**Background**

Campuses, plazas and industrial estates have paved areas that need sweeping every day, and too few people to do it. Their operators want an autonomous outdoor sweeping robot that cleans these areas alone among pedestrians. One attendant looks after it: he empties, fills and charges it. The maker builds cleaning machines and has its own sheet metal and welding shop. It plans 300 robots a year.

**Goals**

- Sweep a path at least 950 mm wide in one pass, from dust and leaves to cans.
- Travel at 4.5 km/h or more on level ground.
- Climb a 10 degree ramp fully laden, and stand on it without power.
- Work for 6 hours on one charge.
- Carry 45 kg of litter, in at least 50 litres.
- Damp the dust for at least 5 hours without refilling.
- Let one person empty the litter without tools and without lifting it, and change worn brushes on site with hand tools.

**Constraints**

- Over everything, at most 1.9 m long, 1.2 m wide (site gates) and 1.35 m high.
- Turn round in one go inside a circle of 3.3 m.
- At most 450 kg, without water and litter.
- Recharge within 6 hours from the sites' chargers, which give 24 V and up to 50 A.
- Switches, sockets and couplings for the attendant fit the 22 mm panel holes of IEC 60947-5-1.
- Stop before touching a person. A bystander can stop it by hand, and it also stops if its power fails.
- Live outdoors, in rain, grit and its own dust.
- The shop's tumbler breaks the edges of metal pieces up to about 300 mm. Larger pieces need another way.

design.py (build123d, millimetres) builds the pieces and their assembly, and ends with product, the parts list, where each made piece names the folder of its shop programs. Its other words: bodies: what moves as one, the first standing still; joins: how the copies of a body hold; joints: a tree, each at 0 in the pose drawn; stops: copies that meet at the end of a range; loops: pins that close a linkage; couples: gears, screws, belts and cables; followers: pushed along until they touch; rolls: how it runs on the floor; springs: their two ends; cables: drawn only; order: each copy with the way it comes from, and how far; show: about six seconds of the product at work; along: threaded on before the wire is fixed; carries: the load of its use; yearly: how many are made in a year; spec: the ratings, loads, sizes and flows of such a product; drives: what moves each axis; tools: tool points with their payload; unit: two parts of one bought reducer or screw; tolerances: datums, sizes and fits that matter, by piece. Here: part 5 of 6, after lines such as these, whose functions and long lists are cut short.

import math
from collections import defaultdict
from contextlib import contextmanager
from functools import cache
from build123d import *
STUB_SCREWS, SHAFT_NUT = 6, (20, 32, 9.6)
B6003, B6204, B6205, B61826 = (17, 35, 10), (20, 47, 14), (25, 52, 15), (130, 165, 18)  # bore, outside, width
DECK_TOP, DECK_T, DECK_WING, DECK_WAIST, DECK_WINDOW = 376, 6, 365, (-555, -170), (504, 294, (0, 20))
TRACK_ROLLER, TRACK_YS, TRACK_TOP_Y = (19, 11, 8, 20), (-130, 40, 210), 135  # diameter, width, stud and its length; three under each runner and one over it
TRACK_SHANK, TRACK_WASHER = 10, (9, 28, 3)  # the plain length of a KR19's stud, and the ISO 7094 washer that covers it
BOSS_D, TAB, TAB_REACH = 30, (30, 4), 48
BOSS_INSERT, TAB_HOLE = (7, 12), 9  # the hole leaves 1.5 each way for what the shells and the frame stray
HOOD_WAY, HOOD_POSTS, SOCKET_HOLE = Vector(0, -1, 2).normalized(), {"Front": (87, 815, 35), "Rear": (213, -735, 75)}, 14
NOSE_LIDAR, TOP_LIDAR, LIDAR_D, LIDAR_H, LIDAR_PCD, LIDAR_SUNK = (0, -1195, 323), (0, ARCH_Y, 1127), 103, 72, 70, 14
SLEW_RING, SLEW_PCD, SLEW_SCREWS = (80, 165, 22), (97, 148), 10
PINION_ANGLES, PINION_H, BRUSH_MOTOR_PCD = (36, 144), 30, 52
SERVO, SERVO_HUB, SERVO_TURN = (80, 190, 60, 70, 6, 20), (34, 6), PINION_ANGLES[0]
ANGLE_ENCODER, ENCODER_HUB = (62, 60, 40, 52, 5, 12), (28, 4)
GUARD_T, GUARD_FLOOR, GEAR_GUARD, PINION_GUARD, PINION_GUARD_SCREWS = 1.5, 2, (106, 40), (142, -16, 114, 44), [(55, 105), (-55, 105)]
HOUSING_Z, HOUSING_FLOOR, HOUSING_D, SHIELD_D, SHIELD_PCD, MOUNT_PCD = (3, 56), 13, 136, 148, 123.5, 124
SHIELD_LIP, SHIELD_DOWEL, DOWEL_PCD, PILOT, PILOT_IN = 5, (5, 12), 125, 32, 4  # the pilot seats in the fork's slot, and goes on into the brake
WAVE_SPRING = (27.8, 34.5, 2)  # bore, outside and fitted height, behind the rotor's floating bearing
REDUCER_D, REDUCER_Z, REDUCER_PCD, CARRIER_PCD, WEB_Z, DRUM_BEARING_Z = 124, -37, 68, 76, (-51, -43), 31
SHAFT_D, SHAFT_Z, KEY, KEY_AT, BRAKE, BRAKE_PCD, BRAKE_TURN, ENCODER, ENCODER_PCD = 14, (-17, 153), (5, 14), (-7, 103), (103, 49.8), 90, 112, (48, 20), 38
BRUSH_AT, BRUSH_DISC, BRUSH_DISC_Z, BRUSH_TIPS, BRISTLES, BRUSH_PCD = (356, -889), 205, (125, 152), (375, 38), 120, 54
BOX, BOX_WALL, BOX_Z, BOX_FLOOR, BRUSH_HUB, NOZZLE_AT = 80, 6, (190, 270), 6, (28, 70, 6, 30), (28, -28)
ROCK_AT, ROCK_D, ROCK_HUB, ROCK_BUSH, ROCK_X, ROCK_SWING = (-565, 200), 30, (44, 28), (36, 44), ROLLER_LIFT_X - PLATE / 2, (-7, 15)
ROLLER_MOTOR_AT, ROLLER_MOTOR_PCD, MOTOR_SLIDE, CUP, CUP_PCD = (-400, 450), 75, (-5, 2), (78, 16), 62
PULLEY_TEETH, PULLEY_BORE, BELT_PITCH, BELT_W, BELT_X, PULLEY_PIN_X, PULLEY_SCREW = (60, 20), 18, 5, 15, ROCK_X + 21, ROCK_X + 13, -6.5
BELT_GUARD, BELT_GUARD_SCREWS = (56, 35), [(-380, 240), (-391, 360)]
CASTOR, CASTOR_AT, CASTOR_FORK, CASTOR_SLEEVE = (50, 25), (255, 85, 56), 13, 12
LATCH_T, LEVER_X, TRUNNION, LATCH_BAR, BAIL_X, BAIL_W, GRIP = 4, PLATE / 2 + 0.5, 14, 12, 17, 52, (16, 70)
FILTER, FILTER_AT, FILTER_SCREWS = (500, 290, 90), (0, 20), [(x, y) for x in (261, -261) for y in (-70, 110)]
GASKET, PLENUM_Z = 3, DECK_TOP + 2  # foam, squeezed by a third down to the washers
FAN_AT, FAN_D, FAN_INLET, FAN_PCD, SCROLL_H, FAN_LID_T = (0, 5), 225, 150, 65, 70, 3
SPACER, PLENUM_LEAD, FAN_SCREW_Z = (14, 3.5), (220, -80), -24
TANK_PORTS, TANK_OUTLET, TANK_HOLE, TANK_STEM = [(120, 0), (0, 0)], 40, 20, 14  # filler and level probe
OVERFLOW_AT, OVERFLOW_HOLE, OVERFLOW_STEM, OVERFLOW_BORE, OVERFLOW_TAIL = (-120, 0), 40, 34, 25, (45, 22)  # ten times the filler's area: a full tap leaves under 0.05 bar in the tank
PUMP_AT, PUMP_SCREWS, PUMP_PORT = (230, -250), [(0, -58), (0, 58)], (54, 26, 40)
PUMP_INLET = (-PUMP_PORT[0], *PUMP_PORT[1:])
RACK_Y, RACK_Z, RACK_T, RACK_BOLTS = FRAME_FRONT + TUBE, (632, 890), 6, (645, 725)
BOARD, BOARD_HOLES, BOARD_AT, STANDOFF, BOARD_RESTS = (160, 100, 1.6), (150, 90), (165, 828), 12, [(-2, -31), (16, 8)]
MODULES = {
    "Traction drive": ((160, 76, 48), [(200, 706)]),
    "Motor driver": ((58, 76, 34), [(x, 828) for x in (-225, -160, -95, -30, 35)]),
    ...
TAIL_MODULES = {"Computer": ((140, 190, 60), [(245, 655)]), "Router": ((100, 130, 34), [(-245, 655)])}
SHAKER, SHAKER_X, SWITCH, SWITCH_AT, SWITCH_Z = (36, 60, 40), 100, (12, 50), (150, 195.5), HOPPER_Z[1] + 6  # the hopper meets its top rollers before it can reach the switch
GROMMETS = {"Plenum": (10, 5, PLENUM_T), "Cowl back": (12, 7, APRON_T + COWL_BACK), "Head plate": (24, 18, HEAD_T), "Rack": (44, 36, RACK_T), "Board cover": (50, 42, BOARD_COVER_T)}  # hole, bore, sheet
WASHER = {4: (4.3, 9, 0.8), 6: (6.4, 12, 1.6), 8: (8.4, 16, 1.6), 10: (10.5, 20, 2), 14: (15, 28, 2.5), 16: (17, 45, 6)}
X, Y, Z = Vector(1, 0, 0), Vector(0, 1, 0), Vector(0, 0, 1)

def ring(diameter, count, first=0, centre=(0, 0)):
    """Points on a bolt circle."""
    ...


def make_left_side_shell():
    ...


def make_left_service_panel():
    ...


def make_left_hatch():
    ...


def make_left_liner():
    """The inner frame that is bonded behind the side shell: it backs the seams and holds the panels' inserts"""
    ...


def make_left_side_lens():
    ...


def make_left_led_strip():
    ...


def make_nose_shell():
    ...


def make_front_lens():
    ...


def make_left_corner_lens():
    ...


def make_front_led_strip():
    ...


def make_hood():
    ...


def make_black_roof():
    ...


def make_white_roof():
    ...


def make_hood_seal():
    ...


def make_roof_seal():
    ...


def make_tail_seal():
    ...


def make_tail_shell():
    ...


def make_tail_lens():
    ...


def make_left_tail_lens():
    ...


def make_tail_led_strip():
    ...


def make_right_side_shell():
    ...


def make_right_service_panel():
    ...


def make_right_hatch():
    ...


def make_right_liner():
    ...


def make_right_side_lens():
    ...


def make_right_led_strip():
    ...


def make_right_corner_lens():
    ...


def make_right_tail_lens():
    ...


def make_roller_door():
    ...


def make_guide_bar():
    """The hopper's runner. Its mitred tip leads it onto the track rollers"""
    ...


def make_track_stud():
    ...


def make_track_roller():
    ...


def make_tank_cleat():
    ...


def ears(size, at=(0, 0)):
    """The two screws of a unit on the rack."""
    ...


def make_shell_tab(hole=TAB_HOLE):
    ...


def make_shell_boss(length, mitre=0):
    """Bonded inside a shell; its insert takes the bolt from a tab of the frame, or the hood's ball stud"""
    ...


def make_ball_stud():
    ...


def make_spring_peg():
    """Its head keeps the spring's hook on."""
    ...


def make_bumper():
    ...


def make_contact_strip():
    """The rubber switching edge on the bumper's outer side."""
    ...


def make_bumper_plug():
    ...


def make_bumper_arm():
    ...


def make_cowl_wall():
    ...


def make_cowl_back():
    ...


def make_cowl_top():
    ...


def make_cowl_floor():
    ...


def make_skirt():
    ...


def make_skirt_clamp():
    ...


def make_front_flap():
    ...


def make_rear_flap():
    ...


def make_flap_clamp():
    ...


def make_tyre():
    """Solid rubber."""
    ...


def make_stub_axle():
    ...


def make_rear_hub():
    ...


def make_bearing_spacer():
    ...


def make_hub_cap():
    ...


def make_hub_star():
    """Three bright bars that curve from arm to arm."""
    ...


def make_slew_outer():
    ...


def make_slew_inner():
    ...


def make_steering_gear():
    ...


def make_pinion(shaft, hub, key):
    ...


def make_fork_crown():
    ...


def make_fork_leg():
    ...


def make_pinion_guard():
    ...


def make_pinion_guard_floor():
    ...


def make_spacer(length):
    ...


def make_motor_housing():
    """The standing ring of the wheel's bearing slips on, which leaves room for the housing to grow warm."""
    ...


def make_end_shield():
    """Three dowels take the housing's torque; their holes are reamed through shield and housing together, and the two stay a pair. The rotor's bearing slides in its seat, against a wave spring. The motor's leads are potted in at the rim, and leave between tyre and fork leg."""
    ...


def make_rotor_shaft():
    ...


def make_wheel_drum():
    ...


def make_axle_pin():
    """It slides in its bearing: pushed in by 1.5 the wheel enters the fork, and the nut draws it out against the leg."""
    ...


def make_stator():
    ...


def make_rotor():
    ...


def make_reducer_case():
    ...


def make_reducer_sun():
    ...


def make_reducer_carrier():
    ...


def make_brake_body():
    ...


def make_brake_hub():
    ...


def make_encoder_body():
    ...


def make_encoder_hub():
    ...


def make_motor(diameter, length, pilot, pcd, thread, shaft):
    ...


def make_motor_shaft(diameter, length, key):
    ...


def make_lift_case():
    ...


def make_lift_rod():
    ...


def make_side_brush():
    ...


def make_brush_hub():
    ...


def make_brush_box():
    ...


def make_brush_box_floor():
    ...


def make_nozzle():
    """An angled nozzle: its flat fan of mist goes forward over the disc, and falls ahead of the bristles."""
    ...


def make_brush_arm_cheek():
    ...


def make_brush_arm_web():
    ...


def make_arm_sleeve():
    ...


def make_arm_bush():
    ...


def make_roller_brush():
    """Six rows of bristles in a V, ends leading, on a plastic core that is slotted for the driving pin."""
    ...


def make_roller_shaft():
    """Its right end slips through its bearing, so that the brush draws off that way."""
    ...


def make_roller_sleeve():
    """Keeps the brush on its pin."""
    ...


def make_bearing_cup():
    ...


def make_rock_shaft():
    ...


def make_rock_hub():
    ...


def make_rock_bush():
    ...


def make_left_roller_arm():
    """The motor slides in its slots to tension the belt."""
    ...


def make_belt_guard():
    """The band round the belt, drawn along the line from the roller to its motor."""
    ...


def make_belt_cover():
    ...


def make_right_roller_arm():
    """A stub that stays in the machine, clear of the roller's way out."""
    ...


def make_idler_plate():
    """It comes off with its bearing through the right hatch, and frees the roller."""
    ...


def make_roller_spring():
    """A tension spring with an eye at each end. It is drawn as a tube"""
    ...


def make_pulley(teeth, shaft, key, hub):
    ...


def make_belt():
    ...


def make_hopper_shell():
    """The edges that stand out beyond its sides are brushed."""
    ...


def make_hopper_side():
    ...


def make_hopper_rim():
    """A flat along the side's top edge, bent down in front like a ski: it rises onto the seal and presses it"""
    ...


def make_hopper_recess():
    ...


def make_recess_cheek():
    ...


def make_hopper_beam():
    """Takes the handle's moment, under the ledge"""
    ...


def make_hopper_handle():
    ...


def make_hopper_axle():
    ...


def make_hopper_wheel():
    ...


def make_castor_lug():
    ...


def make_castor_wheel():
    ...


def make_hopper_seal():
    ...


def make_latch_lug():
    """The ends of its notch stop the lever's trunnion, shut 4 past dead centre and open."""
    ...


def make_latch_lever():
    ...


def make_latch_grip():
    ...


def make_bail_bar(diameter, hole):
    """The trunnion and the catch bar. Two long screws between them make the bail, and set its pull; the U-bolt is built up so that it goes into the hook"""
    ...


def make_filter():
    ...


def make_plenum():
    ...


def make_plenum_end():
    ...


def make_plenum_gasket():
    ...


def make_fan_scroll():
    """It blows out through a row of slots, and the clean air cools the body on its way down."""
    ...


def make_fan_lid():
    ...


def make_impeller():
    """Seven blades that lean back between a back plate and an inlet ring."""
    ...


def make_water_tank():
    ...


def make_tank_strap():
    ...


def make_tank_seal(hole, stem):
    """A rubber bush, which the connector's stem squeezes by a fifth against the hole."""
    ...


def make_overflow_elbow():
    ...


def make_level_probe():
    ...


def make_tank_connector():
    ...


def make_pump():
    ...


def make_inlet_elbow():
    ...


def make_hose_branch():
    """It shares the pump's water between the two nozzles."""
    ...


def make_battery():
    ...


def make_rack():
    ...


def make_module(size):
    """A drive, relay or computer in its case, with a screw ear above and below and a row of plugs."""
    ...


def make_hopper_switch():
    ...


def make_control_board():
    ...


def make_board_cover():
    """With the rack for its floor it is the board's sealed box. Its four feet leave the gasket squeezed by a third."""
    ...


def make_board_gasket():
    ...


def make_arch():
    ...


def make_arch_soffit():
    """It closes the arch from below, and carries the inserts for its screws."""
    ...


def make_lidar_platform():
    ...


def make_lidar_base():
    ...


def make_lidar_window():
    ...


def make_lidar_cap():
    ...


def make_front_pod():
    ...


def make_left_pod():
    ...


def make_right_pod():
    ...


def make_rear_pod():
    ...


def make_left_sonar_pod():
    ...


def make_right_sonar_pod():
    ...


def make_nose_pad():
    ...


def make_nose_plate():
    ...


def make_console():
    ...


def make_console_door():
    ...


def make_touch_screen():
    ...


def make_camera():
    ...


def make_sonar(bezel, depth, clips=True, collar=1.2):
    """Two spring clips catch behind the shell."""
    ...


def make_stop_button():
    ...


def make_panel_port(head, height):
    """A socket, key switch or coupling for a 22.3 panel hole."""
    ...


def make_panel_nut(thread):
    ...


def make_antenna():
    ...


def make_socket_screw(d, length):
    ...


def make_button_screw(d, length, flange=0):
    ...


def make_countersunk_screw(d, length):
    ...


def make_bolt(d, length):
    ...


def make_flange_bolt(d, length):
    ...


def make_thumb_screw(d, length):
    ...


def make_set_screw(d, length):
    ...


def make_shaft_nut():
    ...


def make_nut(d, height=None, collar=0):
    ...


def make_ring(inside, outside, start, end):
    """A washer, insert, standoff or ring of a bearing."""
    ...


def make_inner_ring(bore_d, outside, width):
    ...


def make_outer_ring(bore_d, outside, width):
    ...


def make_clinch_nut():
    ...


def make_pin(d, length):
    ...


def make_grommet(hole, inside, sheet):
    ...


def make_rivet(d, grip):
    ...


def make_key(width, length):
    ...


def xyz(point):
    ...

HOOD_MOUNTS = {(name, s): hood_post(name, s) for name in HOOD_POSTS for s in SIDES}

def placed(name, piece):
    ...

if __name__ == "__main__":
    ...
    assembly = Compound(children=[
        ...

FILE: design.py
        *placed("Spring peg", make_spring_peg()),  # Spring peg
        *placed("Guide bar", make_guide_bar()),  # Guide bar
        *placed("Tank cleat", make_tank_cleat()),  # Tank cleat
        *placed("Shell tab", make_shell_tab()),  # Shell tab
        *placed("Socket tab", make_shell_tab(SOCKET_HOLE)),  # Socket tab
        *placed("Hood socket", make_grommet(SOCKET_HOLE, 7, TAB[1])),  # Hood socket
        *placed("Clinch nut M6", make_clinch_nut()),  # Clinch nut M6
        *placed("Track stud", make_track_stud()),  # Track stud
        *placed("Track roller", make_track_roller()),  # Track roller
        *placed("Track washer", make_ring(*TRACK_WASHER[:2], 0, TRACK_WASHER[2])),  # Track washer
        *placed("Nut M8", make_nut(8)),  # Nut M8
        *placed("Slewing ring outer", make_slew_outer()),  # Slewing ring outer
        *placed("Slewing ring inner", make_slew_inner()),  # Slewing ring inner
        *placed("Socket screw M5x25", make_socket_screw(5, 25)),  # Socket screw M5x25
        *placed("Steering servo", make_motor(*SERVO)),  # Steering servo
        *placed("Steering servo shaft", make_motor_shaft(SERVO[5], 51, SERVO_HUB[1])),  # Steering servo shaft
        *placed("Socket screw M5x20", make_socket_screw(5, 20)),  # Socket screw M5x20
        *placed("Pinion", make_pinion(SERVO[5], *SERVO_HUB)),  # Pinion
        *placed("Encoder pinion", make_pinion(ANGLE_ENCODER[5], *ENCODER_HUB)),  # Encoder pinion
        *placed("Set screw M5x8", make_set_screw(5, 8)),  # Set screw M5x8
        *placed("Steering encoder", make_motor(*ANGLE_ENCODER)),  # Steering encoder
        *placed("Steering encoder shaft", make_motor_shaft(ANGLE_ENCODER[5], 51, ENCODER_HUB[1])),  # Steering encoder shaft
        *placed("Fork crown", make_fork_crown()),  # Fork crown
        *placed("Fork leg", make_fork_leg()),  # Fork leg
        *placed("Steering gear", make_steering_gear()),  # Steering gear
        *placed("Socket screw M5x45", make_socket_screw(5, 45)),  # Socket screw M5x45
        *placed("Head plate grommet", make_grommet(*GROMMETS["Head plate"])),  # Head plate grommet
        *placed("Pinion guard floor", make_pinion_guard_floor()),  # Pinion guard floor
        *placed("Pinion guard", make_pinion_guard()),  # Pinion guard
        *placed("Pinion guard spacer", make_spacer(PINION_GUARD[3])),  # Pinion guard spacer
        *placed("Bolt M6x55", make_bolt(6, 55)),  # Bolt M6x55
        *placed("Motor housing", make_motor_housing()),  # Motor housing
        *placed("Reducer case", make_reducer_case()),  # Reducer case
        *placed("Reducer sun", make_reducer_sun()),  # Reducer sun
        *placed("Reducer carrier", make_reducer_carrier()),  # Reducer carrier
        *placed("Socket screw M6x20", make_socket_screw(6, 20)),  # Socket screw M6x20
        *placed("Stator", make_stator()),  # Stator
        *placed("Rotor shaft", make_rotor_shaft()),  # Rotor shaft
        *placed("Rotor", make_rotor()),  # Rotor
        *placed("Bearing 6003 inner ring", make_inner_ring(*B6003)),  # Bearing 6003 inner ring
        *placed("Bearing 6003 outer ring", make_outer_ring(*B6003)),  # Bearing 6003 outer ring
        *placed("Key 5x14", make_key(*KEY)),  # Key 5x14
        *placed("Dowel pin 5x12", make_pin(*SHIELD_DOWEL)),  # Dowel pin 5x12
        *placed("Wave spring", make_ring(*WAVE_SPRING[:2], 0, WAVE_SPRING[2])),  # Wave spring
        *placed("End shield", make_end_shield()),  # End shield
        *placed("Countersunk screw M4x30", make_countersunk_screw(4, 30)),  # Countersunk screw M4x30
        *placed("Bearing 61826 inner ring", make_inner_ring(*B61826)),  # Bearing 61826 inner ring
        *placed("Bearing 61826 outer ring", make_outer_ring(*B61826)),  # Bearing 61826 outer ring
        *placed("Wheel drum", make_wheel_drum()),  # Wheel drum
        *placed("Socket screw M8x20", make_socket_screw(8, 20)),  # Socket screw M8x20
        *placed("Tyre", make_tyre()),  # Tyre
        *placed("Bearing 6204 inner ring", make_inner_ring(*B6204)),  # Bearing 6204 inner ring
        *placed("Bearing 6204 outer ring", make_outer_ring(*B6204)),  # Bearing 6204 outer ring
        *placed("Axle pin", make_axle_pin()),  # Axle pin
        *placed("Brake", make_brake_body()),  # Brake
        *placed("Brake hub", make_brake_hub()),  # Brake hub
        *placed("Wheel encoder", make_encoder_body()),  # Wheel encoder
        *placed("Wheel encoder hub", make_encoder_hub()),  # Wheel encoder hub
        *placed("Socket screw M3x25", make_socket_screw(3, 25)),  # Socket screw M3x25
        *placed("Washer M8", make_ring(*WASHER[8][:2], 0, WASHER[8][2])),  # Washer M8
        *placed("Bolt M8x25", make_bolt(8, 25)),  # Bolt M8x25
        *placed("Wide washer M16", make_ring(*WASHER[16][:2], 0, WASHER[16][2])),  # Wide washer M16
        *placed("Lock nut M16", make_nut(16, collar=True)),  # Lock nut M16
        *placed("Socket screw M5x60", make_socket_screw(5, 60)),  # Socket screw M5x60
        *placed("Battery", make_battery()),  # Battery
        *placed("Bolt M6x12", make_bolt(6, 12)),  # Bolt M6x12
        *placed("Rack", make_rack()),  # Rack
        *placed("Rack grommet", make_grommet(*GROMMETS["Rack"])),  # Rack grommet
        *placed("Standoff", make_ring(3, 4.2, 0, STANDOFF)),  # Standoff
        *placed("Board rest", make_pin(8, STANDOFF - RACK_T)),  # Board rest
        *placed("Control board", make_control_board()),  # Control board
        *placed("Board gasket", make_board_gasket()),  # Board gasket
        *placed("Board cover", make_board_cover()),  # Board cover
        *placed("Board cover grommet", make_grommet(*GROMMETS["Board cover"])),  # Board cover grommet
        *placed("Socket screw M4x14", make_socket_screw(4, 14)),  # Socket screw M4x14
        *placed("Socket screw M3x6", make_socket_screw(3, 6)),  # Socket screw M3x6
        *placed("Traction drive", make_module(MODULES["Traction drive"][0])),  # Traction drive
        *placed("Socket screw M4x10", make_socket_screw(4, 10)),  # Socket screw M4x10
        *placed("Motor driver", make_module(MODULES["Motor driver"][0])),  # Motor driver
        *placed("Contactor", make_module(MODULES["Contactor"][0])),  # Contactor
        *placed("Fuse holder", make_module(MODULES["Fuse holder"][0])),  # Fuse holder
        *placed("Charge relay", make_module(MODULES["Charge relay"][0])),  # Charge relay
        *placed("Converter", make_module(MODULES["Converter"][0])),  # Converter
        *placed("Fuse box", make_module(MODULES["Fuse box"][0])),  # Fuse box
        *placed("Safety relay", make_module(MODULES["Safety relay"][0])),  # Safety relay
        *placed("Return bar", make_module(MODULES["Return bar"][0])),  # Return bar
        *placed("Bolt M6x45", make_bolt(6, 45)),  # Bolt M6x45
        *placed("Lock nut M6", make_nut(6, collar=True)),  # Lock nut M6
        *placed("Hopper seal", make_hopper_seal()),  # Hopper seal
        *placed("Thin nut M12x1", make_nut(12, 6)),  # Thin nut M12x1
        *placed("Hopper switch", make_hopper_switch()),  # Hopper switch
        *placed("Plenum gasket", make_plenum_gasket()),  # Plenum gasket
        *placed("Wide washer M6", make_ring(6.6, 22, 0, PLENUM_Z - DECK_TOP)),  # Wide washer M6
        *placed("Filter", make_filter()),  # Filter
        *placed("Thumb screw M6x10", make_thumb_screw(6, 10)),  # Thumb screw M6x10
        *placed("Bolt M6x10", make_bolt(6, 10)),  # Bolt M6x10
        *placed("Shaker motor", make_module(SHAKER)),  # Shaker motor
        *placed("Socket screw M4x12", make_socket_screw(4, 12)),  # Socket screw M4x12
        *placed("Plenum", make_plenum()),  # Plenum
        *placed("Plenum end", make_plenum_end()),  # Plenum end
        *placed("Plenum grommet", make_grommet(*GROMMETS["Plenum"])),  # Plenum grommet
        *placed("Fan lid", make_fan_lid()),  # Fan lid
        *placed("Fan scroll", make_fan_scroll()),  # Fan scroll
        *placed("Fan spacer", make_spacer(SCROLL_H)),  # Fan spacer
        *placed("Fan motor", make_motor(80, 110, 40, FAN_PCD, 5, SHAFT_D)),  # Fan motor
        *placed("Fan motor shaft", make_motor_shaft(SHAFT_D, 34, 5)),  # Fan motor shaft
        *placed("Socket screw M5x12", make_socket_screw(5, 12)),  # Socket screw M5x12
        *placed("Impeller", make_impeller()),  # Impeller
        *placed("Bolt M6x80", make_bolt(6, 80)),  # Bolt M6x80
        *placed("Water tank", make_water_tank()),  # Water tank
        *placed("Tank seal", make_tank_seal(TANK_HOLE, TANK_STEM)),  # Tank seal
        *placed("Tank connector", make_tank_connector()),  # Tank connector
        *placed("Overflow seal", make_tank_seal(OVERFLOW_HOLE, OVERFLOW_STEM)),  # Overflow seal
        *placed("Overflow elbow", make_overflow_elbow()),  # Overflow elbow
        *placed("Level probe", make_level_probe()),  # Level probe
        *placed("Tank strap", make_tank_strap()),  # Tank strap
        *placed("Bolt M6x8", make_bolt(6, 8)),  # Bolt M6x8
        *placed("Pump", make_pump()),  # Pump
        *placed("Inlet elbow", make_inlet_elbow()),  # Inlet elbow
        *placed("Hose branch", make_hose_branch()),  # Hose branch
        *placed("Clinch stud", make_pin(4, 16)),  # Clinch stud
        *placed("Computer", make_module(TAIL_MODULES["Computer"][0])),  # Computer
        *placed("Lock nut M4", make_nut(4, collar=True)),  # Lock nut M4
        *placed("Router", make_module(TAIL_MODULES["Router"][0])),  # Router
        *placed("Rock bush", make_rock_bush()),  # Rock bush
        *placed("Rock shaft", make_rock_shaft()),  # Rock shaft
        *placed("Roller shaft", make_roller_shaft()),  # Roller shaft
        *placed("Dowel pin 8x50", make_pin(8, 50)),  # Dowel pin 8x50
        *placed("Roller brush", make_roller_brush()),  # Roller brush
        *placed("Roller sleeve", make_roller_sleeve()),  # Roller sleeve
        *placed("Roller door", make_roller_door()),  # Roller door
        *placed("Bearing cup", make_bearing_cup()),  # Bearing cup
        *placed("Left roller arm", make_left_roller_arm()),  # Left roller arm
        *placed("Rock hub", make_rock_hub()),  # Rock hub
        *placed("Bolt M6x20", make_bolt(6, 20)),  # Bolt M6x20
        *placed("Roller motor", make_motor(90, 200, 50, ROLLER_MOTOR_PCD, 6, SHAFT_D)),  # Roller motor
        *placed("Roller motor shaft", make_motor_shaft(SHAFT_D, 39, 5)),  # Roller motor shaft
        *placed("Washer M6", make_ring(*WASHER[6][:2], 0, WASHER[6][2])),  # Washer M6
        *placed("Bolt M8x55", make_bolt(8, 55)),  # Bolt M8x55
        *placed("Lock nut M8", make_nut(8, collar=True)),  # Lock nut M8
        *placed("Right roller arm", make_right_roller_arm()),  # Right roller arm
        *placed("Idler plate", make_idler_plate()),  # Idler plate
        *placed("Roller spring", make_roller_spring()),  # Roller spring
        *placed("Roller pulley", make_pulley(PULLEY_TEETH[0], PULLEY_BORE, 0, BELT_X - ROCK_X)),  # Roller pulley
        *placed("Dowel pin 6x26", make_pin(6, 26)),  # Dowel pin 6x26
        *placed("Motor pulley", make_pulley(PULLEY_TEETH[1], SHAFT_D, KEY[0], 10)),  # Motor pulley
        *placed("Set screw M4x6", make_set_screw(4, 6)),  # Set screw M4x6
        *placed("Wide washer M8", make_ring(8.4, 24, 0, 2)),  # Wide washer M8
        *placed("Bolt M8x16", make_bolt(8, 16)),  # Bolt M8x16
        *placed("Belt", make_belt()),  # Belt
        *placed("Belt cover", make_belt_cover()),  # Belt cover
        *placed("Belt guard", make_belt_guard()),  # Belt guard
        *placed("Belt guard spacer", make_spacer(BELT_GUARD[1])),  # Belt guard spacer
        *placed("Lift actuator", make_lift_case()),  # Lift actuator
        *placed("Lift actuator rod", make_lift_rod()),  # Lift actuator rod
        *placed("Bolt M8x35", make_bolt(8, 35)),  # Bolt M8x35
        *placed("Skirt", make_skirt()),  # Skirt
        *placed("Skirt clamp", make_skirt_clamp()),  # Skirt clamp
        *placed("Button screw M6x12", make_button_screw(6, 12)),  # Button screw M6x12
        *placed("Front flap", make_front_flap()),  # Front flap
        *placed("Flap clamp", make_flap_clamp()),  # Flap clamp
        *placed("Rear flap", make_rear_flap()),  # Rear flap
        *placed("Stub axle", make_stub_axle()),  # Stub axle
        *placed("Rear hub", make_rear_hub()),  # Rear hub
        *placed("Bearing 6205 inner ring", make_inner_ring(*B6205)),  # Bearing 6205 inner ring
        *placed("Bearing 6205 outer ring", make_outer_ring(*B6205)),  # Bearing 6205 outer ring
        *placed("Bearing spacer", make_bearing_spacer()),  # Bearing spacer
        *placed("Shaft nut", make_shaft_nut()),  # Shaft nut
        *placed("Hub cap", make_hub_cap()),  # Hub cap
        *placed("Cap magnet", make_pin(8, 4)),  # Cap magnet
        *placed("Hub star", make_hub_star()),  # Hub star
        *placed("Arm bush", make_arm_bush()),  # Arm bush
        *placed("Arm sleeve", make_arm_sleeve()),  # Arm sleeve
        *placed("Brush arm web", make_brush_arm_web()),  # Brush arm web
        *placed("Brush arm cheek", make_brush_arm_cheek()),  # Brush arm cheek
        *placed("Brush box", make_brush_box()),  # Brush box
        *placed("Brush box floor", make_brush_box_floor()),  # Brush box floor
        *placed("Nozzle", make_nozzle()),  # Nozzle
        *placed("Brush motor", make_motor(62, 150, 32, BRUSH_MOTOR_PCD, 5, SHAFT_D)),  # Brush motor
        *placed("Brush motor shaft", make_motor_shaft(SHAFT_D, 36, 5)),  # Brush motor shaft
        *placed("Side brush", make_side_brush()),  # Side brush
        *placed("Brush hub", make_brush_hub()),  # Brush hub
        *placed("Bolt M6x16", make_bolt(6, 16)),  # Bolt M6x16
        *placed("Flange screw M6x10", make_button_screw(6, 10, 13.6)),  # Flange screw M6x10
        *placed("Bolt M10x100", make_bolt(10, 100)),  # Bolt M10x100
        *placed("Lock nut M10", make_nut(10, collar=True)),  # Lock nut M10
        *placed("Left liner", make_left_liner()),  # Left liner
        *placed("Insert M6x6", make_ring(6, 7, -6, 0)),  # Insert M6x6
        *placed("Left side shell", make_left_side_shell()),  # Left side shell
        *placed("Left side lens", make_left_side_lens()),  # Left side lens
        *placed("Left LED strip", make_left_led_strip()),  # Left LED strip
        *placed("Sonar", make_sonar(22, 20)),  # Sonar
        *placed("Shell boss 95", make_shell_boss(95)),  # Shell boss 95
        *placed("Shell boss 62", make_shell_boss(62)),  # Shell boss 62
        *placed("Shell boss 35", make_shell_boss(35)),  # Shell boss 35
        *placed("Insert M6x12", make_ring(6, BOSS_INSERT[0], -BOSS_INSERT[1], 0)),  # Insert M6x12
        *placed("Flange bolt M6x16", make_flange_bolt(6, 16)),  # Flange bolt M6x16
        *placed("Right liner", make_right_liner()),  # Right liner
        *placed("Right side shell", make_right_side_shell()),  # Right side shell
        *placed("Right side lens", make_right_side_lens()),  # Right side lens
        *placed("Right LED strip", make_right_led_strip()),  # Right LED strip
        *placed("Nose shell", make_nose_shell()),  # Nose shell
        *placed("Front lens", make_front_lens()),  # Front lens
        *placed("Left corner lens", make_left_corner_lens()),  # Left corner lens
        *placed("Right corner lens", make_right_corner_lens()),  # Right corner lens
        *placed("Front LED strip", make_front_led_strip()),  # Front LED strip
        *placed("Wide sonar", make_sonar(32, 20, collar=4)),  # Wide sonar
        *placed("Nose pad", make_nose_pad()),  # Nose pad
        *placed("Insert M4x6", make_ring(4, 5, -6, 0)),  # Insert M4x6
        *placed("Nose plate", make_nose_plate()),  # Nose plate
        *placed("Button screw M4x8", make_button_screw(4, 8)),  # Button screw M4x8
        *placed("Tail shell", make_tail_shell()),  # Tail shell
        *placed("Tail lens", make_tail_lens()),  # Tail lens
        *placed("Left tail lens", make_left_tail_lens()),  # Left tail lens
        *placed("Right tail lens", make_right_tail_lens()),  # Right tail lens
        *placed("Tail LED strip", make_tail_led_strip()),  # Tail LED strip
        *placed("Tail seal", make_tail_seal()),  # Tail seal
        *placed("Rear pod", make_rear_pod()),  # Rear pod
        *placed("Camera", make_camera()),  # Camera
        *placed("Left sonar pod", make_left_sonar_pod()),  # Left sonar pod
        *placed("Rear sonar", make_sonar(20, 7.9, False)),  # Rear sonar
        *placed("Right sonar pod", make_right_sonar_pod()),  # Right sonar pod
        *placed("Console", make_console()),  # Console
        *placed("Touch screen", make_touch_screen()),  # Touch screen
        *placed("Charge socket", make_panel_port(34, 14)),  # Charge socket
        *placed("Panel nut M22", make_panel_nut(22)),  # Panel nut M22
        *placed("Isolator", make_panel_port(32, 20)),  # Isolator
        *placed("Water coupling", make_panel_port(28, 18)),  # Water coupling
        *placed("Magnet", make_pin(8, 2)),  # Magnet
        *placed("Flange screw M6x12", make_button_screw(6, 12, 13.6)),  # Flange screw M6x12
        *placed("Console door", make_console_door()),  # Console door
        *placed("White roof", make_white_roof()),  # White roof
        *placed("Roof seal", make_roof_seal()),  # Roof seal
        *placed("Black roof", make_black_roof()),  # Black roof
        *placed("Hood seal", make_hood_seal()),  # Hood seal
        *placed("Arch", make_arch()),  # Arch
        *placed("Lidar platform", make_lidar_platform()),  # Lidar platform
        *placed("Lidar base", make_lidar_base()),  # Lidar base
        *placed("Lidar window", make_lidar_window()),  # Lidar window
        *placed("Lidar cap", make_lidar_cap()),  # Lidar cap
        *placed("Arch soffit", make_arch_soffit()),  # Arch soffit
        *placed("Insert M5x6", make_ring(5, 6, -6, 0)),  # Insert M5x6
        *placed("Socket screw M5x10", make_socket_screw(5, 10)),  # Socket screw M5x10
        *placed("Stop button", make_stop_button()),  # Stop button
        *placed("Antenna", make_antenna()),  # Antenna
        *placed("Panel nut M12", make_panel_nut(12)),  # Panel nut M12
        *placed("Left pod", make_left_pod()),  # Left pod
        *placed("Right pod", make_right_pod()),  # Right pod
        *placed("Hood", make_hood()),  # Hood
        *placed("Front hood post", make_shell_boss(HOOD_POSTS["Front"][2], HOOD_MOUNTS["Front", 1][1])),  # Front hood post
        *placed("Rear hood post", make_shell_boss(HOOD_POSTS["Rear"][2], HOOD_MOUNTS["Rear", 1][1])),  # Rear hood post
        *placed("Ball stud", make_ball_stud()),  # Ball stud
        *placed("Front pod", make_front_pod()),  # Front pod
        *placed("Left service panel", make_left_service_panel()),  # Left service panel
        *placed("Left hatch", make_left_hatch()),  # Left hatch
        *placed("Right service panel", make_right_service_panel()),  # Right service panel
        *placed("Right hatch", make_right_hatch()),  # Right hatch
        *placed("Cowl back", make_cowl_back()),  # Cowl back
        *placed("Cowl wall", make_cowl_wall()),  # Cowl wall
        *placed("Cowl floor", make_cowl_floor()),  # Cowl floor
        *placed("Cowl top", make_cowl_top()),  # Cowl top
        *placed("Cowl back grommet", make_grommet(*GROMMETS["Cowl back"])),  # Cowl back grommet
        *placed("Bumper", make_bumper()),  # Bumper
        *placed("Bumper arm", make_bumper_arm()),  # Bumper arm
        *placed("Contact strip", make_contact_strip()),  # Contact strip
        *placed("Bumper plug", make_bumper_plug()),  # Bumper plug
        *placed("Bolt M10x30", make_bolt(10, 30)),  # Bolt M10x30
        *placed("Hopper shell", make_hopper_shell()),  # Hopper shell
        *placed("Hopper side", make_hopper_side()),  # Hopper side
        *placed("Hopper rim", make_hopper_rim()),  # Hopper rim
        *placed("Recess cheek", make_recess_cheek()),  # Recess cheek
        *placed("Hopper recess", make_hopper_recess()),  # Hopper recess
        *placed("Latch lug", make_latch_lug()),  # Latch lug
        *placed("Hopper beam", make_hopper_beam()),  # Hopper beam
        *placed("Hopper handle", make_hopper_handle()),  # Hopper handle
        *placed("Hopper axle", make_hopper_axle()),  # Hopper axle
        *placed("Castor lug", make_castor_lug()),  # Castor lug
        *placed("Hopper wheel", make_hopper_wheel()),  # Hopper wheel
        *placed("Washer M10", make_ring(*WASHER[10][:2], 0, WASHER[10][2])),  # Washer M10
        *placed("Castor wheel", make_castor_wheel()),  # Castor wheel
        *placed("Castor sleeve", make_ring(8.2, CASTOR_SLEEVE, -CASTOR_FORK, CASTOR_FORK)),  # Castor sleeve
        *placed("Bolt M8x45", make_bolt(8, 45)),  # Bolt M8x45
        *placed("Latch grip", make_latch_grip()),  # Latch grip
        *placed("Latch lever", make_latch_lever()),  # Latch lever
        *placed("Latch trunnion", make_bail_bar(TRUNNION, 6.2)),  # Latch trunnion
        *placed("Washer M14", make_ring(*WASHER[14][:2], 0, WASHER[14][2])),  # Washer M14
        *placed("Latch rivet", make_rivet(6, 2 * (LEVER_X + LATCH_T))),  # Latch rivet
        *placed("Catch bar", make_bail_bar(LATCH_BAR, 6)),  # Catch bar
        *placed("Nut M6", make_nut(6)),  # Nut M6
        *placed("Bolt M6x100", make_bolt(6, 100)),  # Bolt M6x100
    ])

BLACK, GREY, WHITE = "#1c1c1e paint", "#3d3d40 paint", "#f4f4f4 paint"
BLACK_STEEL, GREY_STEEL, WHITE_SHELL, BLACK_SHELL = ("mild steel S235", "#262628 paint"), ("mild steel S235", GREY), ("ABS", WHITE), ("ABS", "#121214 paint")

STEERING_SERVO = "servo gear motor 24 V 200 W, size 80 planetary 40:1, 23 N m, output bearings for 1900 N at 43 mm, IP65"
REDUCER = "two-stage planetary reducer 40:1, 124 x 46, flange output, 230 N m, 460 N m in an emergency stop"
WHEEL_BRAKE = "spring-applied brake 6 N m, 24 V 25 W, bore 14, 103 x 49.8, flange with centring bore, dust ring and lockable hand release"


def made(folder, kind, threads=None):
    return {"folder": folder, "material": kind[0], "finish": kind[1], **({"threads": threads} if threads else {})}


def bought(name, material, finish, grams, threads=None):
    return {"bought": name, "material": material, "finish": finish, "grams": grams, **({"threads": threads} if threads else {})}


def thread(d, start, end, male=False, pitch=None):
    return {"male": male, "d": d, "pitch": pitch or {3: 0.5, 4: 0.7, 5: 0.8, 6: 1, 8: 1.25}.get(d, 1.5), "from": xyz(start), "to": xyz(end)}


def tapped(d, points, start, end):
    return [thread(d, (*p, start), (*p, end)) for p in points]


product = {
    "name": "Driverless outdoor sweeper",
    "yearly": 300,
    "pieces": {
        "Deck": made("deck", BLACK_STEEL),
        "Left side plate": made("left_side_plate", BLACK_STEEL),
        "Right side plate": made("right_side_plate", BLACK_STEEL),
        "Bulkhead": made("bulkhead", BLACK_STEEL),
        "Tunnel": made("tunnel", BLACK_STEEL),
        "Seal plate": made("seal_plate", BLACK_STEEL),
        "Head plate": made("head_plate", BLACK_STEEL),
        "Steering stop": made("steering_stop", BLACK_STEEL),
        "Gear guard": made("gear_guard", BLACK_STEEL),
        "Neck plate": made("neck_plate", BLACK_STEEL),
        "Apron": made("apron", BLACK_STEEL),
        "Hoop": made("hoop", BLACK_STEEL),
        "Cross member": made("cross_member", BLACK_STEEL),
        "Roof tie": made("roof_tie", BLACK_STEEL),
        "Nose rail": made("nose_rail", BLACK_STEEL),
        "Tail frame": made("tail_frame", BLACK_STEEL),
        "Latch hook": made("latch_hook", BLACK_STEEL),
        "Arm ear": made("arm_ear", BLACK_STEEL),
        "Lift lug": made("lift_lug", BLACK_STEEL),
        "Brush float lug": made("brush_float_lug", BLACK_STEEL),
        "Roller float lug": made("roller_float_lug", BLACK_STEEL),
        "Spring peg": made("spring_peg", BLACK_STEEL),
        "Guide bar": made("guide_bar", BLACK_STEEL),
        "Tank cleat": made("tank_cleat", BLACK_STEEL),
        "Shell tab": made("shell_tab", BLACK_STEEL),
        "Socket tab": made("socket_tab", BLACK_STEEL),
        "Hood socket": bought("rubber socket for a 10 mm ball stud, 14 mm hole, 4 mm panel", "rubber EPDM", "black rubber", 2),
        "Clinch nut M6": {"bought": "CLINCH M6"},
        "Track stud": bought("stud track roller KR19, 19 x 11, sealed, stainless", "stainless steel", "stainless steel", 17, [thread(8, (0, 0, -TRACK_SHANK), (0, 0, -TRACK_ROLLER[3]), male=True)]),
        "Track roller": bought("stud track roller KR19, 19 x 11, sealed, stainless", "stainless steel", "stainless steel", 15),
        "Track washer": bought("extra large washer ISO 7094 M8, 28 x 3", "steel", "zinc steel", 13),
        "Nut M8": {"bought": "ISO4032 M8", "finish": "blackened steel"},
        "Slewing ring outer": bought("bolted crossed roller bearing 80 x 165 x 22, sealed", "steel", "steel", 1479),
        "Slewing ring inner": bought("bolted crossed roller bearing 80 x 165 x 22, sealed", "steel", "steel", 1121, tapped(5, ring(SLEW_PCD[0], SLEW_SCREWS), 0, SLEW_RING[2])),
        "Socket screw M5x25": {"bought": "ISO4762 M5x25"},
        "Steering servo": bought(STEERING_SERVO, "aluminium and steel", "#2b2b2d paint", 3700, tapped(SERVO[4], ring(SERVO[3], 4, 45), 0, 14)),
        "Steering servo shaft": bought(STEERING_SERVO, "steel", "steel", 180),
        "Socket screw M5x20": {"bought": "ISO4762 M5x20"},
        "Pinion": made("pinion", ("steel C45", "zinc steel")),
        "Encoder pinion": made("encoder_pinion", ("steel C45", "zinc steel")),
        "Set screw M5x8": {"bought": "ISO4026 M5x8"},
        "Steering encoder": bought("absolute multi-turn encoder 24 V, CANopen, IP65", "aluminium and steel", "#2b2b2d paint", 330, tapped(ANGLE_ENCODER[4], ring(ANGLE_ENCODER[3], 4, 45), 0, 14)),
        "Steering encoder shaft": bought("absolute multi-turn encoder 24 V, CANopen, IP65", "steel", "steel", 70),
        "Fork crown": made("fork_crown", BLACK_STEEL),
        "Fork leg": made("fork_leg", BLACK_STEEL),
        "Steering gear": made("steering_gear", ("steel C45", "zinc steel")),
        "Socket screw M5x45": {"bought": "ISO4762 M5x45"},
        "Head plate grommet": bought("rubber grommet for a 24 mm hole, 24 x 18, 10 mm panel", "rubber", "black rubber", 5),
        "Pinion guard floor": made("pinion_guard_floor", BLACK_STEEL),
        "Pinion guard": made("pinion_guard", BLACK_STEEL),
        "Pinion guard spacer": made("pinion_guard_spacer", BLACK_STEEL),
        "Bolt M6x55": {"bought": "ISO4017 M6x55", "finish": "blackened steel"},
        "Motor housing": made("motor_housing", ("aluminium 6061-T6", "aluminium")),
        "Reducer case": bought(REDUCER, "steel", "steel", 2100, tapped(6, ring(REDUCER_PCD, 6), HOUSING_Z[0] - 14, HOUSING_Z[0])),
        "Reducer sun": bought(REDUCER, "steel", "steel", 55),
        "Reducer carrier": bought(REDUCER, "steel", "steel", 1150, tapped(8, ring(CARRIER_PCD, 6), WEB_Z[1], WEB_Z[1] + 15)),
        "Socket screw M6x20": {"bought": "ISO4762 M6x20"},

        "Stator": bought("frameless torque motor 115 x 25, bore 72, 4.3 N m, 24 V winding for 3600 rpm, Hall and heat sensors", "silicon steel and copper", "copper", 924),
        "Rotor shaft": made("rotor_shaft", ("steel C45", "zinc steel")),
        "Rotor": bought("frameless torque motor 115 x 25, bore 72, 4.3 N m, 24 V winding for 3600 rpm, Hall and heat sensors", "steel with neodymium magnets", "nickel", 367),
        "Bearing 6003 inner ring": bought("sealed stainless ball bearing 6003-2RS C3, 17 x 35 x 10", "stainless steel", "stainless steel", 20),
        "Bearing 6003 outer ring": bought("sealed stainless ball bearing 6003-2RS C3, 17 x 35 x 10", "stainless steel", "stainless steel", 19),
        "Key 5x14": bought("parallel key DIN6885 A 5 x 5 x 14", "steel C45", "steel", 2.5),
        "Dowel pin 5x12": {"bought": "ISO2338 5x12"},
        "Wave spring": bought("wave spring for a 35 mm bearing, 27.8 x 34.5, 4.6 mm free, 98 N at 2 mm", "stainless steel", "stainless steel", 1.2),
        "End shield": made("end_shield", ("aluminium 6061-T6", "#2b2b2d paint")),
        "Countersunk screw M4x30": {"bought": "ISO10642 M4x30"},
        "Bearing 61826 inner ring": bought("sealed stainless thin-section ball bearing 61826-2RS C3, 130 x 165 x 18", "stainless steel", "stainless steel", 440),
        "Bearing 61826 outer ring": bought("sealed stainless thin-section ball bearing 61826-2RS C3, 130 x 165 x 18", "stainless steel", "stainless steel", 410),
        "Wheel drum": made("wheel_drum", BLACK_STEEL),
        "Socket screw M8x20": {"bought": "ISO4762 M8x20"},
        "Tyre": bought("solid rubber tyre 300 x 96, bonded to a 180 rim", "rubber NR", "#262628 plastic", 5000),
        "Bearing 6204 inner ring": bought("sealed ball bearing 6204-2RS, 20 x 47 x 14", "steel", "steel", 54),
        "Bearing 6204 outer ring": bought("sealed ball bearing 6204-2RS, 20 x 47 x 14", "steel", "steel", 52),
        "Axle pin": made("axle_pin", ("steel C45", "zinc steel")),
        "Brake": bought(WHEEL_BRAKE, "steel", "#2b2b2d paint", 1750, tapped(3, ring(ENCODER_PCD, 2), BRAKE[1] - 8, BRAKE[1])),
        "Brake hub": bought(WHEEL_BRAKE, "steel", "steel", 85),
        "Wheel encoder": bought("hollow-shaft incremental encoder 5 V, 1024 lines, bore 14 with clamp ring and spring tether, IP65", "pa6", "black plastic", 45),
        "Wheel encoder hub": bought("hollow-shaft incremental encoder 5 V, 1024 lines, bore 14 with clamp ring and spring tether, IP65", "aluminium", "aluminium", 12),
        "Socket screw M3x25": {"bought": "ISO4762 M3x25"},
        "Washer M8": {"bought": "ISO7089 M8", "finish": "blackened steel"},
        "Bolt M8x25": {"bought": "ISO4017 M8x25", "finish": "blackened steel"},
        "Wide washer M16": bought("hardened clamping washer DIN 6340 M16, 45 x 6", "steel", "blackened steel", 64),
        "Lock nut M16": {"bought": "ISO7040 M16", "finish": "blackened steel"},
        "Socket screw M5x60": {"bought": "ISO4762 M5x60"},
        "Battery": bought("lithium iron phosphate battery 25.6 V 200 Ah with protection board and thermistors", "steel case", "#2b2b2d paint", 46000),
        "Bolt M6x12": {"bought": "ISO4017 M6x12", "finish": "blackened steel"},
        "Rack": made("rack", ("aluminium 5052-H32", "aluminium")),
        "Rack grommet": bought("rubber grommet for a 44 mm hole, 44 x 36, 6 mm panel", "rubber", "black rubber", 9),
        "Standoff": {"bought": "STANDOFF M3x12"},
        "Board rest": bought("self-adhesive bumper 8 x 6", "polyurethane", "black rubber", 0.4),
        "Control board": made("control_board", ("FR4", "green")),
        "Board gasket": made("board_gasket", ("foam", "black foam")),
        "Board cover": made("board_cover", ("PA12", GREY)),
        "Board cover grommet": bought("split multi-cable entry seal for a 50 mm hole, 3 mm panel, IP65", "rubber", "black rubber", 14),
        "Socket screw M4x14": {"bought": "ISO4762 M4x14"},
        "Socket screw M3x6": {"bought": "ISO4762 M3x6"},
        "Traction drive": bought("servo drive 24 V 90 A, CAN in and out, safe torque off, brake output, IP65", "aluminium and plastic", "aluminium", 1100),
        "Socket screw M4x10": {"bought": "ISO4762 M4x10"},
        "Motor driver": bought("brushless motor driver 24 V 40 A, CAN in and out, IP65", "aluminium and plastic", "aluminium", 240),
        "Contactor": bought("sealed contactor 150 A with precharge and mirror contact, coil 24 V, IP67", "aluminium and plastic", "black plastic", 420),
        "Fuse holder": bought("sealed battery fuse block with fuses of 150 A, 70 A and 20 A, IP67", "aluminium and plastic", "black plastic", 210),
        "Charge relay": bought("sealed relay 80 A, coil 24 V, with signal contact, IP67", "aluminium and plastic", "black plastic", 110),
        "Converter": bought("DC/DC converter 24 V to 12 V, 180 W, potted, IP67", "aluminium and plastic", "aluminium", 480),
        "Fuse box": bought("sealed fuse box with five fuses of 40 A and one of 15 A, IP67", "aluminium and plastic", "black plastic", 160),
        "Safety relay": bought("safety relay 24 V with a two-channel stop input, an 8k2 edge input, three safety contacts and a signal contact, IP65", "aluminium and plastic", "yellow plastic", 220),
        "Return bar": bought("sealed busbar 200 A, twelve ways, IP67", "aluminium and plastic", "black plastic", 190),
        "Bolt M6x45": {"bought": "ISO4017 M6x45", "finish": "blackened steel"},
        "Lock nut M6": {"bought": "ISO7040 M6", "finish": "blackened steel"},
        "Hopper seal": made("hopper_seal", ("foam", "black foam")),
        "Thin nut M12x1": {"bought": "ISO4035 M12x1"},
        "Hopper switch": bought("inductive proximity switch M12 x 1, quasi-flush, 5 V, NPN open collector, range 8 mm, IP67", "brass", "nickel", 30, [thread(SWITCH[0], (0, 0, 0), (0, 0, SWITCH[1]), male=True, pitch=1)]),
        "Plenum gasket": made("plenum_gasket", ("foam", "black foam")),
        "Wide washer M6": bought("extra large washer ISO 7094 M6, 22 x 2", "steel", "zinc steel", 5),
        "Filter": bought("pleated polyester panel filter 500 x 290 x 90, 4 m2, with frame and gasket", "polyester", "white plastic", 2600, tapped(4, [(SHAKER_X + x, y) for y, x in ears(SHAKER)], FILTER[2] - 10, FILTER[2])),
        "Thumb screw M6x10": bought("knurled thumb screw DIN 653 M6x10", "stainless steel", "stainless steel", 19, [thread(6, (0, 0, 0), (0, 0, -10), male=True)]),
        "Bolt M6x10": {"bought": "ISO4017 M6x10", "finish": "blackened steel"},
        "Shaker motor": bought("vibration motor 24 V 20 W", "steel", "#2b2b2d paint", 380),
        "Socket screw M4x12": {"bought": "ISO4762 M4x12"},
        "Plenum": made("plenum", BLACK_STEEL),
        "Plenum end": made("plenum_end", BLACK_STEEL),
        "Plenum grommet": bought("rubber grommet for a 10 mm hole, 10 x 5, 2 mm panel", "rubber", "black rubber", 1),
        "Fan lid": made("fan_lid", BLACK_STEEL),
        "Fan scroll": made("fan_scroll", BLACK_STEEL),
        "Fan spacer": made("fan_spacer", BLACK_STEEL),
        "Fan motor": bought("brushless motor 24 V 250 W, 3000 rpm, 0.8 N m, IP54", "aluminium and steel", "#2b2b2d paint", 2200, tapped(5, ring(FAN_PCD, 4, 45), 0, 14)),
        "Fan motor shaft": bought("brushless motor 24 V 250 W, 3000 rpm, 0.8 N m, IP54", "steel", "steel", 65),
        "Socket screw M5x12": {"bought": "ISO4762 M5x12"},
        "Impeller": bought("backward-curved fan wheel 225, bore 14, keyway and set screw", "aluminium", "aluminium", 470, [thread(5, (0, SHAFT_D / 2, FAN_SCREW_Z), (0, 15, FAN_SCREW_Z))]),
        "Bolt M6x80": {"bought": "ISO4017 M6x80", "finish": "blackened steel"},
        "Water tank": made("water_tank", ("HDPE", "#e8e6dc plastic")),
        "Tank seal": bought("tank grommet for a 20 mm hole, 5 mm wall", "rubber EPDM", "black rubber", 4),
        "Tank connector": bought("push-in tank connector for 12 mm tube, stem 14", "acetal (POM)", "black plastic", 7),
        "Overflow seal": bought("tank grommet for a 40 mm hole, 5 mm wall", "rubber EPDM", "black rubber", 9),
        "Overflow elbow": bought("push-in tank elbow for 25 mm hose, stem 34", "PP", "black plastic", 32),
        "Level probe": bought("capacitive level probe 475 long, 5 V, stem 14, IP67", "PP", "black plastic", 90),
        "Tank strap": made("tank_strap", BLACK_STEEL),
        "Bolt M6x8": {"bought": "ISO4017 M6x8", "finish": "blackened steel"},
        "Pump": bought("diaphragm pump 24 V 30 W, 1 l/min, 4 bar, with strainer and bypass valve", "PP and steel", "black plastic", 900, [thread(10, port, Vector(port) + way * 12, pitch=1) for port, way in ((PUMP_PORT, -X), (PUMP_INLET, X))]),
        "Inlet elbow": bought("push-in swivel elbow M10 x 1 to 12 mm tube, with sealing ring", "brass", "nickel", 40, [thread(10, (0, 0, 0), (0, 0, -8), male=True, pitch=1)]),
        "Hose branch": bought("push-in branch M10 x 1 to two 6 mm tubes, with sealing ring", "brass", "nickel", 60, [thread(10, (0, 0, 0), (0, 0, -8), male=True, pitch=1)]),
        "Clinch stud": {"bought": "STUD M4x16"},
        "Computer": bought("fanless navigation computer 12 V 45 W with IMU, M12 plugs, IP65", "aluminium", "aluminium", 1900),
        "Lock nut M4": {"bought": "ISO10511 M4", "finish": "blackened steel"},
        "Router": bought("4G router and GNSS receiver 12 V 6 W, IP65", "aluminium", "aluminium", 450),
        "Rock bush": made("rock_bush", ("acetal (POM)", "white plastic")),
        "Rock shaft": made("rock_shaft", ("steel C45", "zinc steel")),
        "Roller shaft": made("roller_shaft", ("steel C45", "zinc steel")),
        "Dowel pin 8x50": {"bought": "ISO2338 8x50"},
        "Roller brush": bought("roller brush 280 x 590, six V rows of polypropylene bristles", "PP", "#262628 plastic", 4300),
        "Roller sleeve": made("roller_sleeve", ("acetal (POM)", "white plastic")),
        "Roller door": made("roller_door", BLACK_STEEL),
        "Bearing cup": made("bearing_cup", ("aluminium 6061-T6", "aluminium")),
        "Left roller arm": made("left_roller_arm", BLACK_STEEL),
        "Rock hub": made("rock_hub", BLACK_STEEL),
        "Bolt M6x20": {"bought": "ISO4017 M6x20", "finish": "blackened steel"},
        "Roller motor": bought("brushless motor 24 V 500 W, 1800 rpm, 2.65 N m, IP65", "aluminium and steel", "#2b2b2d paint", 5200, tapped(6, ring(ROLLER_MOTOR_PCD, 4, 45), 0, 14)),
        "Roller motor shaft": bought("brushless motor 24 V 500 W, 1800 rpm, 2.65 N m, IP65", "steel", "steel", 70),
        "Washer M6": {"bought": "ISO7089 M6", "finish": "blackened steel"},
        "Bolt M8x55": {"bought": "ISO4017 M8x55", "finish": "blackened steel"},
        "Lock nut M8": {"bought": "ISO7040 M8", "finish": "blackened steel"},
        "Right roller arm": made("right_roller_arm", BLACK_STEEL),
        "Idler plate": made("idler_plate", BLACK_STEEL),
        "Roller spring": made("roller_spring", ("spring steel", "zinc steel")),
        "Roller pulley": bought("timing pulley HTD 5M, 60 teeth, 15 mm belt, bore 18, pinned hub", "aluminium", "aluminium", 420),
        "Dowel pin 6x26": {"bought": "ISO2338 6x26"},
        "Motor pulley": bought("timing pulley HTD 5M, 20 teeth, 15 mm belt, bore 14, keyway and set screw", "aluminium", "aluminium", 45, [thread(4, (0, SHAFT_D / 2, PULLEY_SCREW), (0, 13.5, PULLEY_SCREW))]),
        "Set screw M4x6": {"bought": "ISO4026 M4x6"},
        "Wide washer M8": bought("large washer ISO 7093 M8", "steel", "zinc steel", 6),
        "Bolt M8x16": {"bought": "ISO4017 M8x16", "finish": "blackened steel"},
        "Belt": bought("timing belt HTD 5M, 15 wide, endless, 825 long", "rubber", "black rubber", 48),
        "Belt cover": made("belt_cover", BLACK_STEEL),
        "Belt guard": made("belt_guard", BLACK_STEEL),
        "Belt guard spacer": made("belt_guard_spacer", BLACK_STEEL),
        "Lift actuator": bought("linear screw actuator 24 V 50 W, 1500 N, stroke 30, long rear clevis, self-locking, end switches, IP66", "aluminium and steel", "#2b2b2d paint", 950),
        "Lift actuator rod": bought("linear screw actuator 24 V 50 W, 1500 N, stroke 30, long rear clevis, self-locking, end switches, IP66", "stainless steel", "stainless steel", 220),
        "Bolt M8x35": {"bought": "ISO4017 M8x35", "finish": "blackened steel"},
        "Skirt": made("skirt", ("rubber NR", "black rubber")),
        "Skirt clamp": made("skirt_clamp", BLACK_STEEL),
        "Button screw M6x12": {"bought": "ISO7380 M6x12", "finish": "blackened steel"},
        "Front flap": made("front_flap", ("rubber NR", "black rubber")),
        "Flap clamp": made("flap_clamp", BLACK_STEEL),
        "Rear flap": made("rear_flap", ("rubber NR", "black rubber")),
        "Stub axle": made("stub_axle", ("steel C45", "zinc steel")),
        "Rear hub": made("rear_hub", BLACK_STEEL),
        "Bearing 6205 inner ring": bought("sealed ball bearing 6205-2RS, 25 x 52 x 15", "steel", "steel", 65),
        "Bearing 6205 outer ring": bought("sealed ball bearing 6205-2RS, 25 x 52 x 15", "steel", "steel", 63),
        "Bearing spacer": made("bearing_spacer", ("mild steel S235", "steel")),
        "Shaft nut": bought("self-locking shaft nut GUK M20 x 1, nylon insert", "steel", "zinc steel", 30, [thread(SHAFT_NUT[0], (0, 0, 0), (0, 0, SHAFT_NUT[2]), pitch=1)]),
        "Hub cap": made("hub_cap", ("ASA", GREY)),
        "Cap magnet": {"bought": "MAGNET 8x4"},
        "Hub star": made("hub_star", ("stainless steel 304", "chrome")),
        "Arm bush": bought("flanged plain bush 16 x 18 x 8, plastic", "PA6", "grey plastic", 1),
        "Arm sleeve": made("arm_sleeve", ("stainless steel 303", "stainless steel")),
        "Brush arm web": made("brush_arm_web", BLACK_STEEL),
        "Brush arm cheek": made("brush_arm_cheek", BLACK_STEEL),
        "Brush box": made("brush_box", BLACK_STEEL),
        "Brush box floor": made("brush_box_floor", BLACK_STEEL),
        "Nozzle": bought("angled flat-fan misting nozzle M6 with drip stop and hose tail, 0.08 l/min at 4 bar", "brass", "blackened steel", 5, [thread(6, (0, 0, 0), (0, 0, BOX_FLOOR), male=True)]),
        "Brush motor": bought("brushless gear motor 24 V 90 W, planetary 25:1, 6.5 N m, IP65", "aluminium and steel", "#2b2b2d paint", 1800, tapped(5, ring(BRUSH_MOTOR_PCD, 4, 45), 0, 14)),
        "Brush motor shaft": bought("brushless gear motor 24 V 90 W, planetary 25:1, 6.5 N m, IP65", "steel", "steel", 70),
        "Side brush": bought("side brush 375 on a 205 disc, polypropylene bristles", "PP", "#262628 plastic", 1150, tapped(6, ring(BRUSH_PCD, 3), BRUSH_DISC_Z[1] - 14, BRUSH_DISC_Z[1])),
        "Brush hub": made("brush_hub", ("aluminium 6061-T6", "#2b2b2d paint")),
        "Bolt M6x16": {"bought": "ISO4017 M6x16", "finish": "blackened steel"},
        "Flange screw M6x10": bought("flanged button head screw ISO 7380-2 M6x10", "stainless steel", "stainless steel", 4, [thread(6, (0, 0, 0), (0, 0, -10), male=True)]),
        "Bolt M10x100": {"bought": "ISO4017 M10x100", "finish": "blackened steel"},
        "Lock nut M10": {"bought": "ISO7040 M10", "finish": "blackened steel"},
        "Left liner": made("left_liner", ("ABS", "grey plastic")),
        "Insert M6x6": {"bought": "INSERT M6x6"},
        "Left side shell": made("left_side_shell", WHITE_SHELL),
        "Left side lens": made("left_side_lens", ("PC", "#eef0f4 plastic")),
        "Left LED strip": bought("LED strip 24 V 10 W a metre, IP67, white, 0.56 m", "polyurethane", "white plastic", 25),
        "Sonar": bought("snap-in ultrasonic sensor 18, 5 V, IP67", "PBT", "black plastic", 12),
        "Shell boss 95": made("shell_boss_95", ("ABS", "grey plastic")),
        "Shell boss 62": made("shell_boss_62", ("ABS", "grey plastic")),
        "Shell boss 35": made("shell_boss_35", ("ABS", "grey plastic")),
        "Insert M6x12": {"bought": "INSERT M6x12"},
        "Flange bolt M6x16": bought("hexagon flange bolt EN 1665 M6x16", "steel", "zinc steel", 7, [thread(6, (0, 0, 0), (0, 0, -16), male=True)]),
        "Right liner": made("right_liner", ("ABS", "grey plastic")),
        "Right side shell": made("right_side_shell", WHITE_SHELL),
        "Right side lens": made("right_side_lens", ("PC", "#eef0f4 plastic")),
        "Right LED strip": bought("LED strip 24 V 10 W a metre, IP67, white, 0.56 m, right-hand lead", "polyurethane", "white plastic", 25),
        "Nose shell": made("nose_shell", WHITE_SHELL),
        "Front lens": made("front_lens", ("PC", "#eef0f4 plastic")),
        "Left corner lens": made("left_corner_lens", ("PC", "#f7b500 plastic")),
        "Right corner lens": made("right_corner_lens", ("PC", "#f7b500 plastic")),
        "Front LED strip": bought("LED strip 24 V 10 W a metre, IP67, white with separately fed amber ends, 1 m", "polyurethane", "white plastic", 40),
        "Wide sonar": {**bought("snap-in ultrasonic sensor 18 with a wide bezel, 5 V, IP67", "PBT", "#e8e8e8 plastic", 13), "inside": "black plastic"},
        "Nose pad": made("nose_pad", ("ASA", WHITE)),
        "Insert M4x6": {"bought": "INSERT M4x6"},
        "Nose plate": made("nose_plate", ("aluminium 5052-H32", "#dcdcdc paint")),
        "Button screw M4x8": {"bought": "ISO7380 M4x8", "finish": "blackened steel"},
        "Tail shell": made("tail_shell", WHITE_SHELL),
        "Tail lens": made("tail_lens", ("PC", "#e0201a plastic")),
        "Left tail lens": made("left_tail_lens", ("PC", "#f7b500 plastic")),
        "Right tail lens": made("right_tail_lens", ("PC", "#f7b500 plastic")),
        "Tail LED strip": bought("LED strip 24 V 10 W a metre, IP67, red with separately fed amber ends, 0.6 m", "polyurethane", "white plastic", 25),
        "Tail seal": bought("EPDM lap seal 22 x 5 with a hard back and a sponge bead, 0.85 m", "rubber EPDM", "black rubber", 105),
        "Rear pod": made("rear_pod", ("ASA", WHITE)),
        "Camera": bought("bullet camera 16 x 45, 5 V 1 W, IP67", "aluminium", "black plastic", 22),
        "Left sonar pod": made("left_sonar_pod", ("ASA", GREY)),
        "Rear sonar": bought("flat ultrasonic sensor 18, 5 V, IP67", "PBT", "#3a3a3c plastic", 8),
        "Right sonar pod": made("right_sonar_pod", ("ASA", GREY)),
        "Console": made("console", ("ASA", GREY)),
        "Touch screen": bought("7 inch touch screen 12 V 5 W", "glass and aluminium", "#101012 plastic", 420),
        "Charge socket": bought("charge socket 22 mm, 2 poles of 50 A and a pilot pin, with cap, IP67", "PA6", "black plastic", 45, [thread(22, (0, 0, 0), (0, 0, -14), male=True)]),
        "Panel nut M22": bought("panel nut M22 x 1.5", "PA6", "black plastic", 4, [thread(22, (0, 0, 0), (0, 0, 5))]),
        "Isolator": bought("key isolator 22 mm, 150 A", "PA6", "red plastic", 90, [thread(22, (0, 0, 0), (0, 0, -14), male=True)]),
        "Water coupling": bought("hose quick coupling for a 22 mm hole", "brass", "brass", 70, [thread(22, (0, 0, 0), (0, 0, -14), male=True)]),
        "Magnet": {"bought": "MAGNET 8x2"},
        "Flange screw M6x12": bought("flanged button head screw ISO 7380-2 M6x12", "stainless steel", "stainless steel", 4, [thread(6, (0, 0, 0), (0, 0, -12), male=True)]),
        "Console door": made("console_door", ("PA12", GREY)),
        "White roof": made("white_roof", WHITE_SHELL),
        "Roof seal": bought("EPDM lap seal 45 x 5 with a hard back and a sponge bead, 1.15 m, trimmed toward its ends", "rubber EPDM", "black rubber", 240),
        "Black roof": made("black_roof", BLACK_SHELL),
        "Hood seal": bought("EPDM lap seal 22 x 5 with a hard back and a sponge bead, 0.95 m", "rubber EPDM", "black rubber", 120),
        "Arch": made("arch", ("ASA", BLACK)),
        "Lidar platform": made("lidar_platform", ("ASA", BLACK)),
        "Lidar base": bought("16-line lidar 103 x 72, 12 V 8 W, IP67", "aluminium", "aluminium", 380, tapped(4, ring(LIDAR_PCD, 4, 45), 0, 10)),
        "Lidar window": bought("16-line lidar 103 x 72, 12 V 8 W, IP67", "PC", "#0c2410 plastic", 340),
        "Lidar cap": bought("16-line lidar 103 x 72, 12 V 8 W, IP67", "aluminium", "#e6e6e8 paint", 110),
        "Arch soffit": made("arch_soffit", ("ASA", BLACK)),
        "Insert M5x6": {"bought": "INSERT M5x6"},
        "Socket screw M5x10": {"bought": "ISO4762 M5x10"},
        "Stop button": bought("low mushroom stop switch for a 22 mm hole, latching, two opening contacts", "PA6", "red plastic", 56, [thread(22, (0, 0, 0), (0, 0, -14), male=True)]),
        "Antenna": bought("GNSS and 4G puck antenna 76, stud M12", "ASA", "black plastic", 120, [thread(12, (0, 0, 0), (0, 0, -16), male=True)]),
        "Panel nut M12": bought("panel nut M12 x 1.5", "PA6", "black plastic", 2, [thread(12, (0, 0, 0), (0, 0, 5))]),
        "Left pod": made("left_pod", ("ASA", BLACK)),
        "Right pod": made("right_pod", ("ASA", BLACK)),
        "Hood": made("hood", BLACK_SHELL),
        "Front hood post": made("front_hood_post", ("ABS", "grey plastic")),
        "Rear hood post": made("rear_hood_post", ("ABS", "grey plastic")),
        "Ball stud": bought("ball stud 10, M6x8", "stainless steel", "stainless steel", 9, [thread(6, (0, 0, 0), (0, 0, -8), male=True)]),
        "Front pod": made("front_pod", ("ASA", BLACK)),
        "Left service panel": made("left_service_panel", WHITE_SHELL),
        "Left hatch": made("left_hatch", WHITE_SHELL),
        "Right service panel": made("right_service_panel", WHITE_SHELL),
        "Right hatch": made("right_hatch", WHITE_SHELL),
        "Cowl back": made("cowl_back", BLACK_STEEL),
        "Cowl wall": made("cowl_wall", BLACK_STEEL),
        "Cowl floor": made("cowl_floor", BLACK_STEEL),
        "Cowl top": made("cowl_top", BLACK_STEEL),
        "Cowl back grommet": bought("rubber grommet for a 12 mm hole, 12 x 7, 12 mm panel", "rubber", "black rubber", 2),
        "Bumper": made("bumper", BLACK_STEEL),
        "Bumper arm": made("bumper_arm", BLACK_STEEL),
        "Contact strip": bought("rubber safety edge 0.95 m, contact with 8k2 end resistor, IP65", "rubber EPDM", "#262628 plastic", 130),
        "Bumper plug": bought("ribbed tube end plug 30 x 3", "LDPE", "black plastic", 6),
        "Bolt M10x30": {"bought": "ISO4017 M10x30", "finish": "blackened steel"},
        "Hopper shell": made("hopper_shell", ("steel DC01", GREY)),
        "Hopper side": made("hopper_side", GREY_STEEL),
        "Hopper rim": made("hopper_rim", GREY_STEEL),
        "Recess cheek": made("recess_cheek", GREY_STEEL),
        "Hopper recess": made("hopper_recess", GREY_STEEL),
        "Latch lug": made("latch_lug", BLACK_STEEL),
        "Hopper beam": made("hopper_beam", GREY_STEEL),
        "Hopper handle": made("hopper_handle", GREY_STEEL),
        "Hopper axle": made("hopper_axle", GREY_STEEL),
        "Castor lug": made("castor_lug", GREY_STEEL),
        "Hopper wheel": bought("nylon wheel 96 x 35, plain bore 12", "PA6", "#3a3a3c plastic", 220),
        "Washer M10": {"bought": "ISO7089 M10", "finish": "blackened steel"},
        "Castor wheel": bought("nylon roller 50 x 25, plain bore 12", "PA6", "#3a3a3c plastic", 50),
        "Castor sleeve": bought("axle tube 12 x 26 for an M8 bolt", "steel", "zinc steel", 12),
